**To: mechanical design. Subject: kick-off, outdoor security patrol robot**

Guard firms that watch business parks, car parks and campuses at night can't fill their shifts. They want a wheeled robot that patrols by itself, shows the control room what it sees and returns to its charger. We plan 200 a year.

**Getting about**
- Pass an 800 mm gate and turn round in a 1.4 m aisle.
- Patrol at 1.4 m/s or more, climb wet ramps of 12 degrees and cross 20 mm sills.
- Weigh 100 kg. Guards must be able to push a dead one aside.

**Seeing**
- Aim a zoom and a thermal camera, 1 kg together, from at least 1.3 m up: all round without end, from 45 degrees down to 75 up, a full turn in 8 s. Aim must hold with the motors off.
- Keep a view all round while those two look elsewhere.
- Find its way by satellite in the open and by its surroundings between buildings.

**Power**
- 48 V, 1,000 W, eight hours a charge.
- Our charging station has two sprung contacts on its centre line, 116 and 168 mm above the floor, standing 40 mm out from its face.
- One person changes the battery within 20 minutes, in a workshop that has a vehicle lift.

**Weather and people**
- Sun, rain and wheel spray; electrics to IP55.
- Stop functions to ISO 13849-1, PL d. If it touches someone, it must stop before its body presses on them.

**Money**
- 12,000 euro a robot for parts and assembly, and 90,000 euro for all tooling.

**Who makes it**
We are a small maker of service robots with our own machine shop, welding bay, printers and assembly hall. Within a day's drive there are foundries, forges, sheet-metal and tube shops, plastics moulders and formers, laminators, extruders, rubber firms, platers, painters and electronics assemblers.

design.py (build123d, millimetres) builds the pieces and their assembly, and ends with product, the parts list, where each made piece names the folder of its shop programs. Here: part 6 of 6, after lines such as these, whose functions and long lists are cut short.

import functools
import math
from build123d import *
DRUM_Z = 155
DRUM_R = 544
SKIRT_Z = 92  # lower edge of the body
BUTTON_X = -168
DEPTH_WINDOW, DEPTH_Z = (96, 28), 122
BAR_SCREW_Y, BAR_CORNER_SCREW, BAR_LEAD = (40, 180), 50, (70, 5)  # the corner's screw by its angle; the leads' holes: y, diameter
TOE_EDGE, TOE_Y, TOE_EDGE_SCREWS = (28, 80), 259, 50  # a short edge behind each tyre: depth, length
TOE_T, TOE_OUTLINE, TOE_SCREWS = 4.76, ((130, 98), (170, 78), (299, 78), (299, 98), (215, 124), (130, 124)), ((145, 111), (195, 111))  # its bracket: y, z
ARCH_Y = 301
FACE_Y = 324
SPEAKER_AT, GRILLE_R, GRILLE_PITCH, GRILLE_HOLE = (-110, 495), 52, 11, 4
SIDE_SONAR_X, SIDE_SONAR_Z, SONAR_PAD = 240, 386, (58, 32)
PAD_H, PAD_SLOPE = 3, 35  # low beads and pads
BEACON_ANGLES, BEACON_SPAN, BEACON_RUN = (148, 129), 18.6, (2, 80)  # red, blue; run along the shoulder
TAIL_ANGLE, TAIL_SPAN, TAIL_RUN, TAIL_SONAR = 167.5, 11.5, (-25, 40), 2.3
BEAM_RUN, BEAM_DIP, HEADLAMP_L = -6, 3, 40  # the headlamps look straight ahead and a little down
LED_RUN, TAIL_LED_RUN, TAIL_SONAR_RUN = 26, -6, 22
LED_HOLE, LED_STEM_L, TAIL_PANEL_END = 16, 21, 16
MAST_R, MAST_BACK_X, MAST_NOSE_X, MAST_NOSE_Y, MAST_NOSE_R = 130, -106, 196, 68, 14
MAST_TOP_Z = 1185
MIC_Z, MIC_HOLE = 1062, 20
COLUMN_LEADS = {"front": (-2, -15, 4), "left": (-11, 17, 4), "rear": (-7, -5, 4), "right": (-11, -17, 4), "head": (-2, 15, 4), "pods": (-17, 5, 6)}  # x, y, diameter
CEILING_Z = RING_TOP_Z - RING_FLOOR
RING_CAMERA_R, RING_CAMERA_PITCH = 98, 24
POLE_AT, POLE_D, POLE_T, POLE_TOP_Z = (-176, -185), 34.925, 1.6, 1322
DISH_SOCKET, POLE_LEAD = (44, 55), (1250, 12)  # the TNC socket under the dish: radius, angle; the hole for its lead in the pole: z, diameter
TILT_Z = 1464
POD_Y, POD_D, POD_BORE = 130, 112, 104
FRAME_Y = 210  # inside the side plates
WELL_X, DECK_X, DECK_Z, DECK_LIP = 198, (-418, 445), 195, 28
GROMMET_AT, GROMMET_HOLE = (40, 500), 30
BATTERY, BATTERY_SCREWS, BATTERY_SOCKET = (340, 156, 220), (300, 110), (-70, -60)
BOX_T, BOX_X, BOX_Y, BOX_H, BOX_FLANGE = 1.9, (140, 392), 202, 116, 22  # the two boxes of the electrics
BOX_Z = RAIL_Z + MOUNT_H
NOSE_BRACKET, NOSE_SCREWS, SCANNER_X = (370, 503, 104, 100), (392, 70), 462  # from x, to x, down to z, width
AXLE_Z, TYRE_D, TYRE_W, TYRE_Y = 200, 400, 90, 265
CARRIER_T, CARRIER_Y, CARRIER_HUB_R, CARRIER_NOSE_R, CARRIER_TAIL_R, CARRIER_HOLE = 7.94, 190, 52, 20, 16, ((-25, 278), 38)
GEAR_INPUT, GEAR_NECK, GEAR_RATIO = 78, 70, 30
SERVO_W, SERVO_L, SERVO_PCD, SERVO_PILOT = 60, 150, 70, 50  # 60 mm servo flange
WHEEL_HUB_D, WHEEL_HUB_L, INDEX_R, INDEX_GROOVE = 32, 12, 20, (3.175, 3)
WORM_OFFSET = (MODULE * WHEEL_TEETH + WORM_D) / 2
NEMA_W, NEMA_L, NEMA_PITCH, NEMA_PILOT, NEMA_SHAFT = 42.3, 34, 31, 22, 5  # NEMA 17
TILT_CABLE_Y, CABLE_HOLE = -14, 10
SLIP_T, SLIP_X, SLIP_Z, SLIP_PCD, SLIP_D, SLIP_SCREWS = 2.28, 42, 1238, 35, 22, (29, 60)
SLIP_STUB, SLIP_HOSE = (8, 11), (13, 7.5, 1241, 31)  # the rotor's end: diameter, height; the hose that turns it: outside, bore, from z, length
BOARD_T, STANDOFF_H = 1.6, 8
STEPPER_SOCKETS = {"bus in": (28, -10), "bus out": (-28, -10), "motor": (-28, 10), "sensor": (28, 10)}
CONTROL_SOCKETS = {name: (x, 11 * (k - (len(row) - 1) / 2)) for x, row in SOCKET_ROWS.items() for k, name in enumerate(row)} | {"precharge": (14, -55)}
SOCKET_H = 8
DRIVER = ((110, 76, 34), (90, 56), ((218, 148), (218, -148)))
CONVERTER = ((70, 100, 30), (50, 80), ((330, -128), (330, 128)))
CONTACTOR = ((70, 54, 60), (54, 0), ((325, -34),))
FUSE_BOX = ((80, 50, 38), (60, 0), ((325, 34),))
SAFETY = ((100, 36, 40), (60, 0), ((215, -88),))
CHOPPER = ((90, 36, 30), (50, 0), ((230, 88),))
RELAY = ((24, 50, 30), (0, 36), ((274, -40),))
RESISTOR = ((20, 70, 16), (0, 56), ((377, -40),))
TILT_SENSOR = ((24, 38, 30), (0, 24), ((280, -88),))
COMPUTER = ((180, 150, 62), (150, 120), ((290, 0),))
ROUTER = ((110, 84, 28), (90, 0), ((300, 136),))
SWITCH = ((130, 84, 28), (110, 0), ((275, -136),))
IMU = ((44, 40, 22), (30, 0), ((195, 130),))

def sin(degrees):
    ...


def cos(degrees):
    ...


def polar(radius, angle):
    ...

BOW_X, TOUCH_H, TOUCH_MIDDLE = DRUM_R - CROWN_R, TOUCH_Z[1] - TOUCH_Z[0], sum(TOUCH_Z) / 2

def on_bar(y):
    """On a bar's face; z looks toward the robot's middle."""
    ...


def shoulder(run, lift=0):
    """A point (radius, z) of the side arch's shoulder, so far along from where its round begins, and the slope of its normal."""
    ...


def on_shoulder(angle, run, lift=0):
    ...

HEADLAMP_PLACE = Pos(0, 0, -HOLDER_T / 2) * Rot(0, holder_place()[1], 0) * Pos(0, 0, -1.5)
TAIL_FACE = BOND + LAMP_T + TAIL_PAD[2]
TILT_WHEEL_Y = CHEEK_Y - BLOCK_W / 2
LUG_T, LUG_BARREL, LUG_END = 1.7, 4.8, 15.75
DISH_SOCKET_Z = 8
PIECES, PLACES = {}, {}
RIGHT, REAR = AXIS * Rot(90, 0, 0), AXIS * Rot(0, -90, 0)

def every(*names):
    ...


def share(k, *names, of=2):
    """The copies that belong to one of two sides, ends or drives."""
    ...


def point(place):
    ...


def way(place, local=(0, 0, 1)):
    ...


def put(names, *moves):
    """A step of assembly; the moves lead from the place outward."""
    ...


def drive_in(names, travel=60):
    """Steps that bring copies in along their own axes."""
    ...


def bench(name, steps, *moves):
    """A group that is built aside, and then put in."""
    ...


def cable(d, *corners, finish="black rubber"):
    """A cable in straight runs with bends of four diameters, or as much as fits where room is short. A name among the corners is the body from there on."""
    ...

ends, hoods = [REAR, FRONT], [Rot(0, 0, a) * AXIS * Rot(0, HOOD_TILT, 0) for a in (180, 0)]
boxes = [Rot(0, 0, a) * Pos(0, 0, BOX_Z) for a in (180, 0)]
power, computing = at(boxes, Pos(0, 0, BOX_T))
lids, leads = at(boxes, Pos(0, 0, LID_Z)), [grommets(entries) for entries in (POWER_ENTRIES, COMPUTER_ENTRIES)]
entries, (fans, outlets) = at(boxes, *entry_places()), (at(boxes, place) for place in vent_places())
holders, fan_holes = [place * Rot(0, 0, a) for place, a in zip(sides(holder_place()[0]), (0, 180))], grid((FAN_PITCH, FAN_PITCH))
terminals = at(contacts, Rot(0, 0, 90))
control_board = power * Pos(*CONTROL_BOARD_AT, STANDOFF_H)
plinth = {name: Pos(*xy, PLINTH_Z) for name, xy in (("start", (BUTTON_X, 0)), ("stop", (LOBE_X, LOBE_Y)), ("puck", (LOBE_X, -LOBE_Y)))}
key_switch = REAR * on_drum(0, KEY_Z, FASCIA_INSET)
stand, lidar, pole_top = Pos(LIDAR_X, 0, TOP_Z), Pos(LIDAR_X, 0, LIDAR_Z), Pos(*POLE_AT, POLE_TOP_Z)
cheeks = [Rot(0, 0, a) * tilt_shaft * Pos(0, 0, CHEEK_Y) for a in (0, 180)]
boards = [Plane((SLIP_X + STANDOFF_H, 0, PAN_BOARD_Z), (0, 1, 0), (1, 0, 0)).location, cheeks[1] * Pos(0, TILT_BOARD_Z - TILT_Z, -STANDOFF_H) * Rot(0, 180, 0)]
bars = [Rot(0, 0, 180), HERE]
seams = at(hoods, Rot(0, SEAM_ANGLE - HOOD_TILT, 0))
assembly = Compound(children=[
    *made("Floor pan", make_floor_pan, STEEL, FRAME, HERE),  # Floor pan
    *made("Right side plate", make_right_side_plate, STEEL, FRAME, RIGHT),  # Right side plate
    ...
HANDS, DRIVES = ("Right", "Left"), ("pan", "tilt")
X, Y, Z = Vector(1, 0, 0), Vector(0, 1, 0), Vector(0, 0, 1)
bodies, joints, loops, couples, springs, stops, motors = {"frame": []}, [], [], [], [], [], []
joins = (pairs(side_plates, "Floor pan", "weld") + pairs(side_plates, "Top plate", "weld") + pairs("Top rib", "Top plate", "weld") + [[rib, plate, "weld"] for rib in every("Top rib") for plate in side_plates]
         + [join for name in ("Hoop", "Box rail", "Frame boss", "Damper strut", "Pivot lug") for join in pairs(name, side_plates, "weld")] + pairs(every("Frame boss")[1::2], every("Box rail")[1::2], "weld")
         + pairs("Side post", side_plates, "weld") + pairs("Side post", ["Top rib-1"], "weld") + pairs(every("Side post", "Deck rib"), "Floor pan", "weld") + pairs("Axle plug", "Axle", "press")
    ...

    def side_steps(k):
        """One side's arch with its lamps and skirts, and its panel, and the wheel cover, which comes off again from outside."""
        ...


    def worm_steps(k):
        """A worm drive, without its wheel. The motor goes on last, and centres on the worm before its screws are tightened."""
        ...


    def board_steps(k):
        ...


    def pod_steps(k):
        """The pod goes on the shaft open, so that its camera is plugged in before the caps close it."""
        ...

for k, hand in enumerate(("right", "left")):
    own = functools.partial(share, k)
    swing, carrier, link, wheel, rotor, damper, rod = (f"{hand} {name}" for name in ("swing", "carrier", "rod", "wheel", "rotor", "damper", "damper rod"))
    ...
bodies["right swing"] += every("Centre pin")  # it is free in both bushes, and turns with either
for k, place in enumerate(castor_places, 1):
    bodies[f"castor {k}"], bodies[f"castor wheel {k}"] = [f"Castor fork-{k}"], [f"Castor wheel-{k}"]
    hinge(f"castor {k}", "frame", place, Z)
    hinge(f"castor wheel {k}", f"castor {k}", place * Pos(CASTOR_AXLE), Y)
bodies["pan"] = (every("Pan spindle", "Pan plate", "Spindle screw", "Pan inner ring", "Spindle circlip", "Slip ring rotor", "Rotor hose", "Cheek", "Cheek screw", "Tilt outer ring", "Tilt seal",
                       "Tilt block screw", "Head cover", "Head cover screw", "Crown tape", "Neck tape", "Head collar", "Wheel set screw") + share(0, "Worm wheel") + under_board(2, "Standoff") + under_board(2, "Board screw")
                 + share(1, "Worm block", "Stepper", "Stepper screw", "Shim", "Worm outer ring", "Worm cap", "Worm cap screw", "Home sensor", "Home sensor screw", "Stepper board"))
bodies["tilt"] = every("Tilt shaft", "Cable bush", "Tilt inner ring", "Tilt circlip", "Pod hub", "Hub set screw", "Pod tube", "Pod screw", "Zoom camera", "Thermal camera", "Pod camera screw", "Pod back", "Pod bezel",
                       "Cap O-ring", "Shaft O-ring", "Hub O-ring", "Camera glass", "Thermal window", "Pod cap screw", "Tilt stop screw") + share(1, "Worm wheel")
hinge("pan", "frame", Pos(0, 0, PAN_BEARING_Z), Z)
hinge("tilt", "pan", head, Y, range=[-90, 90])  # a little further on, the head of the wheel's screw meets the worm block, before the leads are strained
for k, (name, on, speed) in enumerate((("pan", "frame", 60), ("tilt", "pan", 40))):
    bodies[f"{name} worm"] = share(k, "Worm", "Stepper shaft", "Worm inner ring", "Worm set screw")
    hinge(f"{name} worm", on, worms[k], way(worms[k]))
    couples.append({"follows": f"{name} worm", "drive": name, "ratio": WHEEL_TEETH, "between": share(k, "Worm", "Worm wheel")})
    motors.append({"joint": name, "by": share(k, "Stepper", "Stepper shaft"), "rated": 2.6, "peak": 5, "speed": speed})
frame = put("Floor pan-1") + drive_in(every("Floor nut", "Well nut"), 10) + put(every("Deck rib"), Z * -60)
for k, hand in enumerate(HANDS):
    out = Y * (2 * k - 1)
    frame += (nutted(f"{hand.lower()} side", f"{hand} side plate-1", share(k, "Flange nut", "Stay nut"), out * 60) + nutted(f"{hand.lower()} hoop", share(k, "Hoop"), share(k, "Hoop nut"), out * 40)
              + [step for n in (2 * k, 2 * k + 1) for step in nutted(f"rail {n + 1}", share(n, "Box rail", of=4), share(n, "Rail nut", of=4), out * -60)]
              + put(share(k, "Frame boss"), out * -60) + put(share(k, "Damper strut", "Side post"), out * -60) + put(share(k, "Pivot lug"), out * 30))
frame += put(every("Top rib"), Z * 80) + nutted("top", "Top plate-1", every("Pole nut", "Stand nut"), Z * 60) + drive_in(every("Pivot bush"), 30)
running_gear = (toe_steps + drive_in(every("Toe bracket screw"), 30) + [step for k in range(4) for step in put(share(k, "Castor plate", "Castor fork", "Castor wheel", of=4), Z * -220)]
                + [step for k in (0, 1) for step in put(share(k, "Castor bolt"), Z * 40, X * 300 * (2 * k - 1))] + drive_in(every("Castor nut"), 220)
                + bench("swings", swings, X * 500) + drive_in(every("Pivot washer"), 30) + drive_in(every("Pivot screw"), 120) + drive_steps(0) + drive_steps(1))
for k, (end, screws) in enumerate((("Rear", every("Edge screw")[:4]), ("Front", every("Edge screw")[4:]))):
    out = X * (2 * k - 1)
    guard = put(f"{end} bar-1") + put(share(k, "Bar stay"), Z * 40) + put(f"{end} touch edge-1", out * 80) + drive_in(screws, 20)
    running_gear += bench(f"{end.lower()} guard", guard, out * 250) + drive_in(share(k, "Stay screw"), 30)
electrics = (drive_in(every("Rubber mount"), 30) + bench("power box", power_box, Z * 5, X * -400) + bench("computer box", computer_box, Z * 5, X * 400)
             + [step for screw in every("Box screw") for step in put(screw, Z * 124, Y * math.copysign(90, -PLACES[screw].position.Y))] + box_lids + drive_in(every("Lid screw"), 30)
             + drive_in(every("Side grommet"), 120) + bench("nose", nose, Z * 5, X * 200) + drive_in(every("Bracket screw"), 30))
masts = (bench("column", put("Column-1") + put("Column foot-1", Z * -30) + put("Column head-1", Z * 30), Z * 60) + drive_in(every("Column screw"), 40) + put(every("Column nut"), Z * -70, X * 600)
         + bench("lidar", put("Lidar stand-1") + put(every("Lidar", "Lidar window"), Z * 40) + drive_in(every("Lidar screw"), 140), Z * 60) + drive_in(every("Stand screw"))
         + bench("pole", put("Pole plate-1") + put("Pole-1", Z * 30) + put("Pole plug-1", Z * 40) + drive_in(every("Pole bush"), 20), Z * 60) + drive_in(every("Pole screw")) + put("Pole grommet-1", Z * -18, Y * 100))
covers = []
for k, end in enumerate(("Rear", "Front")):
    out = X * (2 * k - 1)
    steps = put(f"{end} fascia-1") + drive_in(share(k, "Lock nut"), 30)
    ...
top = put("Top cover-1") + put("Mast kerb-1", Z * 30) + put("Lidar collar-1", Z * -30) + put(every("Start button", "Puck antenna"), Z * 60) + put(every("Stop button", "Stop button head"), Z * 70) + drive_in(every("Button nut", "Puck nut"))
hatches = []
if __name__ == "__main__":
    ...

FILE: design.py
    for k, hood in enumerate(hoods):  # a hood is hooked under the top cover, swung down and locked
        seam = seams[k] * Pos(0, 0, DRUM_R)
        group, step = bench(f"hood {k + 1}", put(share(k, "Hood")) + drive_in(share(k, "Seam seal"), -30) + drive_in(share(k, "Hood tongue"), -30), way(seam, (30, 0, 0)), way(hood, (0, 0, 160)))
        hatches += [group, {**step, "turn": {"at": point(seam), "axis": way(seam, (0, 1, 0)), "angle": -5}}]
    covers += (bench("top cover", top, Z * 850) + drive_in(every("Top cover screw"), 140) + put("Pole foot-1", Z * 750) + drive_in(every("Hood buffer"), 40)
               + side_steps(0) + side_steps(1) + hatches + drive_in(every("Hood lock"), 30) + bench("mast", put("Mast cover-1") + put("Mast lid-1", Z * 20) + put("Lidar hood-1", X * 60) + drive_in(every("Microphone"), 30), Z * 520))
    ring_steps = (put("Ring base-1") + put(every("Pillar", "Ring camera", "Column seal") + ["Ring gasket-1"], Z * 40) + drive_in(share(0, "Pillar screw") + every("Ring camera screw"), 30))
    cheek_steps = [put(share(k, "Cheek")) + drive_in(share(k, "Tilt seal"), -20) + put(share(k, "Tilt inner ring", "Tilt outer ring"), way(cheeks[k], (0, 0, -20))) for k in (0, 1)]
    # Wheel and circlips go on over the tilt shaft's ends, and then the two cheeks; all of it is set on the pan plate as one
    bridge = (put("Tilt shaft-1") + put("Worm wheel-2", Y * 90) + drive_in(["Tilt stop screw-1", "Cable bush-1"]) + put("Tilt circlip-1", Y * 60) + put("Tilt circlip-2", Y * -60)
              + bench("drive cheek", cheek_steps[0] + put("Home sensor-2", Y * -30) + drive_in(["Home sensor screw-2"], 30), Y * 80) + bench("board cheek", cheek_steps[1] + board_steps(2), Y * -80))
    yoke = (put("Pan plate-1") + put("Pan spindle-1", Z * -20) + drive_in(every("Spindle screw"), 30) + bench("bridge", bridge, Z * 30) + drive_in(every("Cheek screw"), 40)
            + bench("tilt drive", worm_steps(1), X * 80) + drive_in(every("Tilt block screw"), 40))
    base = (put("Head base-1") + put(share(0, "Pan inner ring", "Pan outer ring"), Z * 50) + put(share(1, "Pan inner ring", "Pan outer ring"), Z * 40) + put("Pan circlip-1", Z * 20) + put("Pan seal-1", Z * 20)
            + bench("yoke", yoke, Z * 130) + put("Spindle circlip-1", Z * -100))
    slip = (put("Slip ring bracket-1") + drive_in(every("Bracket nut"), 10) + put(every("Slip ring", "Slip ring rotor"), Z * -40) + drive_in(every("Slip ring screw"), 50) + put("Rotor hose-1", Z * 20)
            + board_steps(1))
    # The pan drive is pushed into mesh with its wheel, and its screws are tightened from above, through pan plate and head base; the base's last screw lies in its way, and follows
    base_screws = every("Head base screw")
    head_steps = (put("Ring cap-1") + put("Ring gasket-2", Z * -30) + put("Home sensor-1", Z * -60) + drive_in(["Home sensor screw-1"])
                  + bench("head base", base, Z * 100) + drive_in(base_screws[:2] + base_screws[3:], 80) + put("Worm wheel-1", Z * -70) + drive_in(["Wheel set screw-1"])
                  + bench("pan drive", worm_steps(0), X * -20, Z * -70) + drive_in(every("Block screw"), 70) + drive_in(base_screws[2:3], 80)
                  + bench("slip ring", slip, Z * -12, X * 30, Z * -80) + drive_in(every("Slip bracket screw"), 110)
                  + drive_in(every("Head collar"), 40) + bench("front cover", put("Head cover-1") + put(["Crown tape-1", "Neck tape-1"], X * -20), X * 100)
                  + bench("rear cover", put("Head cover-2") + put("Neck tape-2", X * 20), X * -100) + drive_in(every("Head cover screw"), 30))
    order = (frame + running_gear + electrics + masts + covers + bench("camera ring", ring_steps, Z * 40) + drive_in(every("Ring base screw"), 140) + put("Ring window-1", Z * 130)
             + bench("head", head_steps, Z * 130) + drive_in(share(1, "Pillar screw"), 40) + pod_steps(0) + pod_steps(1) + put(every("Antenna base", "Antenna dome"), Z * 20)
             + bench("battery", put("Battery tray-1") + put("Battery-1", Z * 30) + drive_in(every("Battery screw"), 30), Z * -260) + drive_in(every("Tray screw"), 30))

    def socket(name):
        return (control_board * Pos(*CONTROL_SOCKETS[name], BOARD_T)).position

    def plug(floor, spec, end, y, k=0):
        """A point of a unit's socket: end is -1 toward the robot's middle and 1 away from it; y is across the box, from its middle."""
        (length, _, height), _, centres = spec
        return (floor * Pos(centres[k][0] + end * (length / 2 - 10), y, height + SOCKET_H)).position

    def raised(spot, z):
        return Vector(spot.X, spot.Y, z)

    def jumper(d, start, height, *rest, **more):
        """Inside a box: up from a socket, along at a height over the floor, and down to another."""
        z = BOX_Z + height
        return cable(d, start, raised(start, z), *[(x, y, z) for x, y in rest[:-1]], raised(rest[-1], z), rest[-1], **more)

    def slot(k, name):
        return next(grommet[1:] for grommet in leads[k] if grommet[0] == name)

    def leaving(k, name, start, run, *inside):
        """The corners from a socket up, and out through its grommet to so far beyond the wall. It turns to the grommet's line by the corners inside (x, or x and y), or else as it rises."""
        end, y, height, d = slot(k, name)
        z, here = BOX_Z + height, (boxes[k].inverse() * Pos(start)).position
        if inside:
            corners = [raised(start, z if z > start.Z + 3.2 * d else start.Z + 5 * d)] + [(boxes[k] * Pos(*(xy if isinstance(xy, tuple) else (xy, y)), height)).position for xy in inside]
        else:
            corners = [raised(start, max(start.Z + 2 * d, z - 36))] * (abs(here.Y - y) > 0.1) + [(boxes[k] * Pos(here.X, y, height)).position]
        return [start, *corners, (boxes[k] * Pos(BOX_X[end > 0] + end * run, y, height)).position]

    def lead(k, name, start, run, z, *rest, inside=(), **more):
        """A cable that leaves a box, and there rises or falls to the height z, if one is given."""
        corners = leaving(k, name, start, run, *inside)
        return cable(slot(k, name)[3], *corners, *([raised(corners[-1], z)] if z else []), *rest, **more)

    def from_board(name, run, z, *rest, **more):
        return lead(0, name, socket(name), run, z, *rest, **more)

    def side_cables(k):
        """Motor, lamps, sonars and loudspeaker of one side."""
        s, hand = 2 * k - 1, HANDS[k].lower()
        hole = Vector(GROMMET_AT[0], s * FRAME_Y, GROMMET_AT[1])

        def bay(r, angle, y=280):
            return Vector(r * cos(angle), s * y, DRUM_Z + r * sin(angle))

        def flank(angle, run, deep, turn, off=0):
            """On the side of a lamp or sonar in the arch's shoulder."""
            (r, y), _ = shoulder(run, -deep)
            return bay(r, angle, y) + Vector(-sin(angle), 0, cos(angle)) * turn * (LED_HOLE / 2 + off)

        def grommet(dx, dz, inside, outside=30):
            return [hole + Vector(dx, s * y, dz) for y in (inside - FRAME_Y, outside)]

        red, blue = BEACON_ANGLES
        near, far = TAIL_ANGLE - TAIL_SONAR, TAIL_ANGLE + TAIL_SONAR
        back, front = (Vector(x, s * (FACE_Y + PAD_H - 18), SIDE_SONAR_Z) for x in (-SIDE_SONAR_X, SIDE_SONAR_X))
        motor = [Vector(x, s * (CARRIER_Y - GEAR_INPUT + SERVO_W / 2 + 6), AXLE_Z + GEAR_NECK + SERVO_L - 10) for x in (-10, 10)]
        sonar_backs = [(RIGHT * on_shoulder(a, TAIL_SONAR_RUN, TAIL_FACE - deep)).position for a, deep in ((near, 18), (near, 31), (far, 31), (far, 18))]
        lamp_back, behind_lamp = ((holders[k] * HEADLAMP_PLACE * Pos(0, 0, -HEADLAMP_L - off)).position for off in (0, 14))
        return [
            *[lead(0, f"{hand} {name}", plug(power, DRIVER, -1, -s * y, k), run, z, f"{hand} carrier", raised(end, z), end, finish=colour)
              for name, y, run, end, z, colour in (("motor", 127, 54, motor[0], 480, "orange rubber"), ("encoder", 143, 39, motor[1], 496, "green rubber"))],
            jumper(7, plug(power, CONTACTOR, -1, -36 - 9 * s), 102, plug(power, DRIVER, 1, -s * 140, k), finish="red rubber"),
            jumper(4, socket(f"{hand} driver"), 60, plug(power, DRIVER, 1, -s * 165, k)),
            from_board(f"{hand} lamps", 32, hole.Z + 5, *grommet(-5, 5, abs(slot(0, f"{hand} lamps")[1]), 25), (-150, s * 235, 520), bay(400, 118), bay(479, 118), flank(blue, LED_RUN, 15, -1), inside=[195]),
            cable(4, flank(blue, LED_RUN, 15, 1), flank(blue, LED_RUN, 15, 1, 70), flank(red, LED_RUN, 15, -1)),
            cable(4, flank(red, LED_RUN, 15, 1), flank(red, LED_RUN, 15, 1, 40), flank(TAIL_ANGLE, TAIL_LED_RUN, 15, -1, 50), flank(TAIL_ANGLE, TAIL_LED_RUN, 15, -1)),
            from_board(f"{hand} sonars", 32, hole.Z - 5, *grommet(5, -5, abs(slot(0, f"{hand} sonars")[1]), 34), (170, s * 244, 470), front + Vector(3, -s * 65, 30), front + Vector(3, -s * 40, 0), front + X * 3, inside=[180]),
            cable(3, front - X * 3, front + Vector(-3, -s * 50, 0), (130, s * 259, 470), (-130, s * 254, 470), back + Vector(3, -s * 55, 0), back + X * 3),
            cable(3, back - X * 3, back + Vector(-3, -s * 40, 0), bay(400, 161), bay(470, 161), flank(near, TAIL_SONAR_RUN, 9, -1, 12), flank(near, TAIL_SONAR_RUN, 9, -1)),
            cable(3, *[Vector(p.X, -s * p.Y, p.Z) for p in sonar_backs]),
            from_board(f"{hand} headlamp", 32, None, (-108, s * 45, hole.Z + 5), *grommet(5, 5, 45, 22), (230, s * 232, 480), bay(400, 22), raised(behind_lamp, 305), behind_lamp, lamp_back),
            lead(1, f"{hand} speaker", plug(computing, COMPUTER, -1, s * 34), 78, None, (62, s * 170, 420), *grommet(-5, -5, 170, 38),
                 (SPEAKER_AT[0], s * (FRAME_Y + 38), SPEAKER_AT[1]), (SPEAKER_AT[0], s * (ARCH_Y - 34), SPEAKER_AT[1]), inside=[160])]

    def on_board(k, name, up=0):
        return (boards[k] * Pos(*STEPPER_SOCKETS[name], BOARD_T + up)).position

    def pod_cable(s):
        """From the slip ring, in a slack loop, into the tilt shaft, along it, and round to a camera's back."""
        y, z = TILT_CABLE_Y + s * 1.6, TILT_Z + s * 1.6
        return cable(3, "pan", (1.6, s * 1.55, rotor_top), (1.6, s * 1.55, 1420 + 3 * s), (-48, y, 1441 + 2 * s), "tilt", (-48, y, z), (2, y, z), (2, s * (POD_Y - 37), z), (-66, s * (POD_Y - 37), z), (-66, s * POD_Y, z), (-50, s * POD_Y, z), finish="blue rubber")

    def up_column(name, z, *heights):
        return [(*COLUMN_LEADS[name][:2], height) for height in (z, *heights)]

    battery_plug, rotor_top, ring_run = Vector(*BATTERY_SOCKET, SKIRT_Z + BATTERY[2] + 22), SLIP_Z + SLIP_STUB[1], MAST_TOP_Z + 24
    end_sonars = [[(place * Pos(0, 0, -deep)).position for deep in (18, 34)] for place in map(PLACES.get, every("Sonar")[8:])]
    rear_edge, onward, front_edge = ([(bars[k] * on_bar(side * BAR_LEAD[0]) * Pos(0, 0, deep)).position for deep in (0, 28)] for k, side in ((0, -1), (0, 1), (1, 1)))
    toe_x, toe_y = -WELL_X - TOE_T - 10, TOE_Y - TOE_EDGE[1] / 2
    pole_exit = [Vector(*POLE_AT, POLE_LEAD[0]) + Vector(polar(r, DISH_SOCKET[1])) for r in (-11, DISH_SOCKET[0])]
    fan_hubs, loop_z = [[(fan * Pos(0, 0, z)).position for z in (-18, 0)] for fan in fans], SLIP_Z - 14
    post = RING_CAMERA_R - 8
    ring_plugs = {"front": (post, COLUMN_LEADS["front"][1]), "left": (COLUMN_LEADS["left"][0], post), "rear": (-post, 0), "right": (COLUMN_LEADS["right"][0], -post)}

    # Supply rails
    #   48 V, 40 A: battery (switched on by the key) > fuse box > contactor > the two servo drivers, each 10 A at rated torque and 23 A for seconds at the peak.
    #     Across the contactor lie the precharge relay and its resistor, in series. The relay fills the drivers for a second at most, the contactor closes, and the relay opens; with both open the drivers are cut off.
    #     If the drivers don't fill, the start is refused, and the thermal fuse guards against a stuck relay. The brake chopper, on the drivers' side, takes the 250 J of a stop.
    #   Charging, 9 A for four hours: contacts > fuse box, 15 A > the battery's charge port, which leaves the contacts dead off the dock.
    #   24 V, 5 A: converter > control board > lamps, sonars and safety controller.
    #   Safe 24 V, 2 A: safety controller > control board > the coils of contactor and precharge relay, both brakes, and up the column to the pan board, and by the slip ring to the tilt board.
    #   12 V, 15 A: converter > the power box's fan, and computer > its fan, router and network switch, which feeds lidars and cameras.
    #   5 V: made on each board for its own logic and home sensor; the computer's USB feeds depth camera, inertial unit and microphone.
    # Loads and inputs
    #   Servos: motor and brake by the orange cable, encoder by the green one, from their drivers; the drivers take CAN, brake supply and their safe inputs from the control board.
    #     The lever on each servo, under the hoods, opens its brake by hand, so that a dead robot can be pushed.
    #   Steppers and home sensors: from their stepper boards, which hang on the control board's CAN.
    #   Stop button: both its contacts, on two tested channels of the safety controller. The drivers brake for at most a second; then their torque is taken off and the safe 24 V drops,
    #     which opens contactor and relay, sets the brakes and kills pan and tilt. It stays so until the start button is pressed and their mirror contacts, in series, show both open.
    #   Touch edges: the front one on its own lead to the safety controller; the rear one and the two toe edges in a chain on another. A pressed edge bars only the direction toward it, so the robot stops, and can back off.
    #   Flat lidar: its two field outputs go to the safety controller, which allows the drivers 1.6 m/s only while 2.5 m ahead are clear (a stop takes 0.65 m on the level, and 2.4 m down a 12 degree ramp). Else their safely limited speed is 0.15 m/s; astern it is always 0.1.
    #   Tilt sensor: fed by the safety controller, which reads both its channels, and stops a turn across a slope before the upper castors lift.
    #   Start button, lamps, sonars: control board. Loudspeakers, microphone, satellite antenna: computer. Puck antenna: router.
    #   The two leads into the head lie in loops in the camera ring, and are plugged in while the head is held over the window.
    cables = [
        lead(0, "battery", plug(power, FUSE_BOX, -1, 45), 70, None, battery_plug - Y * 10, inside=[205], finish="red rubber"),
        jumper(9, plug(power, FUSE_BOX, 1, 36), 106, plug(power, CONTACTOR, 1, -34), finish="red rubber"),
        jumper(5, plug(power, FUSE_BOX, 1, 48), 68, plug(power, CONVERTER, 1, 110, 1), finish="red rubber"),
        jumper(5, plug(power, FUSE_BOX, 1, 20), 64, (-380, -4), (-380, 90), plug(power, CONVERTER, 1, -128, 0), finish="red rubber"),
        jumper(5, plug(power, CONVERTER, -1, -93, 0), 62, socket("24 V")),
        jumper(5, plug(power, DRIVER, 1, 123, 0), 62, plug(power, CHOPPER, 1, 88), finish="red rubber"),
        jumper(4, socket("coil"), 84, plug(power, CONTACTOR, -1, -17)),
        jumper(4, socket("precharge"), 58, plug(power, RELAY, 1, -53)),
        jumper(3, plug(power, CONTACTOR, 1, -48), 84, plug(power, RESISTOR, 1, -48), finish="red rubber"),
        jumper(3, plug(power, RESISTOR, 1, -64), 54, (-345, 69), (-278, 69), plug(power, RELAY, 1, -45), finish="red rubber"),
        jumper(3, plug(power, RELAY, 1, -36), 80, plug(power, CONTACTOR, -1, -36), finish="red rubber"),
        jumper(5, socket("safety"), 70, (-275, 45), plug(power, SAFETY, 1, -82)),
        jumper(3, plug(power, TILT_SENSOR, 1, -88), 66, plug(power, SAFETY, 1, -88)),
        *[cable(3, start, raised(start, z), *[raised(hub[0], z) + Y * dy for dy in via], *hub)
          for start, z, via, hub in ((plug(power, CONVERTER, 1, 165, 1), fan_hubs[0][0].Z, (), fan_hubs[0]), (plug(computing, COMPUTER, 1, 64), BOX_Z + 84, (-30,), fan_hubs[1]))],
        lead(0, "12 V", plug(power, CONVERTER, -1, 106, 1), 92, None, *reversed(leaving(1, "12 V", plug(computing, COMPUTER, -1, 0), 188))),
        cable(4, *leaving(0, "computer", socket("computer"), 0)[:-1], *reversed(leaving(1, "computer", plug(computing, COMPUTER, -1, -10.5), 0, 160)[:-1])),
        from_board("start", 34, 465, (BUTTON_X, 0, 490), plinth["start"].position - Z * 40, inside=[(215, -5.5), (300, 0), 345]),
        lead(0, "stop", plug(power, SAFETY, -1, -96), 80, None, (-55, 120, 550), raised(plinth["stop"].position, 600), plinth["stop"].position - Z * 48),
        cable(4, battery_plug + Vector(-10, -15, -10), battery_plug + Vector(-10, -40, -10), (-120, -100, 290), (-380, -100, 290), key_switch * Pos(0, 0, -80), key_switch * Pos(0, 0, -30)),
        *[lead(0, name, plug(power, FUSE_BOX, -1, y), 34, 340, (-475, -side, 290), (-475, -side, 220), lug * Pos(side, 0, 50), lug * Pos(side, 0, LUG_BARREL / 2), lug * Pos(LUG_END, 0, LUG_BARREL / 2),
               inside=[335], finish=colour) for name, y, side, lug, colour in (("plus", 29, 55, terminals[0], "red rubber"), ("minus", 20, 42, terminals[1], "black rubber"))],
        from_board("rear bumper", 48, 350, (-470, 22, 300), end_sonars[0][1] + Vector(30, 22, 0), *end_sonars[0][::-1], inside=[330]),
        lead(0, "rear edge", plug(power, SAFETY, 1, -94), 48, 350, raised(rear_edge[1], 200), *rear_edge[::-1], inside=[(372, -66), 372]),
        cable(4, *onward, raised(onward[1], 130), (-440, 0, 156), (toe_x, 0, 156), (toe_x, -170, TOUCH_MIDDLE + 4), (toe_x, -toe_y, TOUCH_MIDDLE + 4)),
        cable(4, *[(toe_x + dx, side * y, z) for side in (-1, 1) for dx, y, z in ((0, toe_y, TOUCH_MIDDLE - 4), (0, 160, TOUCH_MIDDLE - 4), (10, 110, 104))[::-side]]),
        from_board("front bumper", 160, None, (120, -92, 308), (440, -92, 308), (500, -50, 224), *end_sonars[1][::-1]),
        lead(0, "front edge", plug(power, SAFETY, -1, -88), 60, None, (-45, 60, 360), (60, 60, 345), (120, 92, 308), (440, 92, 300), raised(front_edge[1], 210), *front_edge[::-1]),
        lead(0, "lidar fields", plug(power, SAFETY, -1, -80), 45, None, (-60, 45, 345), (60, 48, 330), (120, 102, 298), (370, 102, 290), (406, 12, 262), (406, 12, 225), (SCANNER_X - 30, 12, 225), inside=[(163, -50), 163]),

        jumper(6, plug(computing, COMPUTER, 1, 52), 96, plug(computing, ROUTER, 1, 136)),
        jumper(6, plug(computing, COMPUTER, 1, -55), 96, plug(computing, SWITCH, 1, -140)),
        jumper(3, plug(computing, COMPUTER, -1, 64), 86, plug(computing, IMU, -1, 130)),
        lead(1, "depth camera", plug(computing, COMPUTER, 1, 21), 34, 360, (440, 80, 300), (508, 80, 180), (515, 80, DEPTH_Z), (515, 45, DEPTH_Z)),
        lead(1, "flat lidar", plug(computing, SWITCH, 1, -110), 40, 335, (406, -12, 290), (406, -12, 225), (SCANNER_X - 30, -12, 225), inside=[350]),
        lead(1, "lidar", plug(computing, SWITCH, -1, -165), 39, 546, raised(lidar.position, 546), lidar.position, inside=[170]),
        lead(1, "puck", plug(computing, ROUTER, -1, 127), 32, 490, (140, -140, 510), (140, -140, 590), raised(plinth["puck"].position, 630), plinth["puck"].position - Z * 14),
        lead(1, "antenna", plug(computing, COMPUTER, -1, -21), 50, None, (60, -40, 440), (-75, -55, 440), (-145, -65, 480), (*POLE_AT, 500), (*POLE_AT, 700), *pole_exit, raised(pole_exit[1], POLE_TOP_Z + DISH_SOCKET_Z)),
        lead(1, "microphone", plug(computing, COMPUTER, -1, 21), 50, None, (60, 32, 440), (-70, 32, 440), (-138, 14, 500), (-138, 14, 600), (-76, 0, 660), (-76, 0, MIC_Z), (MAST_BACK_X + 12, 0, MIC_Z)),
        *[lead(1, name, plug(computing, SWITCH, -1, y), run, z, *up_column(name, z, ring_run), (*ring_plugs[name], ring_run), inside=[170], finish="blue rubber")
          for name, y, run, z in (("rear", -153, 55, 478), ("right", -141, 32, 488), ("left", -129, 48, 468), ("front", -117, 32, 497))],
        lead(1, "pods", plug(computing, SWITCH, -1, -105), 50, 456, *up_column("pods", 456, loop_z), (-70, 45, loop_z), (-70, -55, loop_z), (0, -55, loop_z), (0, -SLIP_D / 2, loop_z), inside=[170], finish="blue rubber"),
        from_board("head", 90, None, *up_column("head", BOX_Z + slot(0, "head")[2], ring_run), (15, 78, loop_z), raised(on_board(0, "bus in", 20), loop_z), on_board(0, "bus in", 20), on_board(0, "bus in")),
        cable(4, on_board(0, "bus out"), on_board(0, "bus out", 20), raised(on_board(0, "bus out", 20), SLIP_Z - 18), (*polar(SLIP_D / 2, -20), SLIP_Z - 18)),
        cable(3, on_board(0, "motor"), on_board(0, "motor", 16), on_board(0, "motor", 16) - Y * 36, (NEMA_W / 2 - WORM_OFFSET, -64, on_board(0, "motor").Z)),
        cable(3, on_board(0, "sensor"), on_board(0, "sensor", 16), on_board(0, "sensor", 16) + Y * 24, (0, 52, CEILING_Z - 10), (0, INDEX_R + 8.5, CEILING_Z - 10)),
        cable(4, "pan", (-1.7, 0, rotor_top), (-1.7, 0, 1382), on_board(1, "bus in", 22), on_board(1, "bus in")),
        cable(3, "pan", on_board(1, "motor"), on_board(1, "motor", 11.5), on_board(1, "motor", 11.5) - Z * 22, (on_board(1, "motor").X, TILT_WHEEL_Y - NEMA_W / 2, on_board(1, "motor").Z - 22)),
        cable(3, "pan", on_board(1, "sensor"), on_board(1, "sensor", 58), raised(on_board(1, "sensor", 58), TILT_Z + INDEX_R + 3), (-6, on_board(1, "sensor", 58).Y, TILT_Z + INDEX_R + 3)),
        pod_cable(-1), pod_cable(1), *side_cables(0), *side_cables(1)]

    product = {
        "name": "Outdoor security patrol robot",
        "yearly": 200,
        "pieces": PIECES,
        "bodies": bodies,
        "joins": joins,
        "joints": joints,
        "loops": loops,
        "couples": couples,
        "springs": springs,
        "stops": stops,
        "rolls": {"along": [1, 0, 0], "wheels": [["right wheel", "Tyre-1"], ["left wheel", "Tyre-2"], *[[f"castor wheel {k}", f"Castor wheel-{k}"] for k in (1, 2, 3, 4)]]},
        "drives": motors,
        "tools": [{"on": "Tilt shaft-1", "at": [0, 0, TILT_Z], "payload_kg": 1}],
        "cables": cables,
        "order": order,
        "show": [{"move": {"roll": 700, "pan": 40}, "seconds": 1.5}, {"light": True, "move": {"pan": -120, "tilt": 40}, "seconds": 2.5}, {"move": {"tilt": -55}, "seconds": 2},
                 {"move": {"roll": 1400, "pan": 0, "tilt": 0}, "seconds": 2}],
        "spec": {"grams": 100000, "volts": 48, "watts": 1000, "run_hours": 8, "ip": 55},
    }
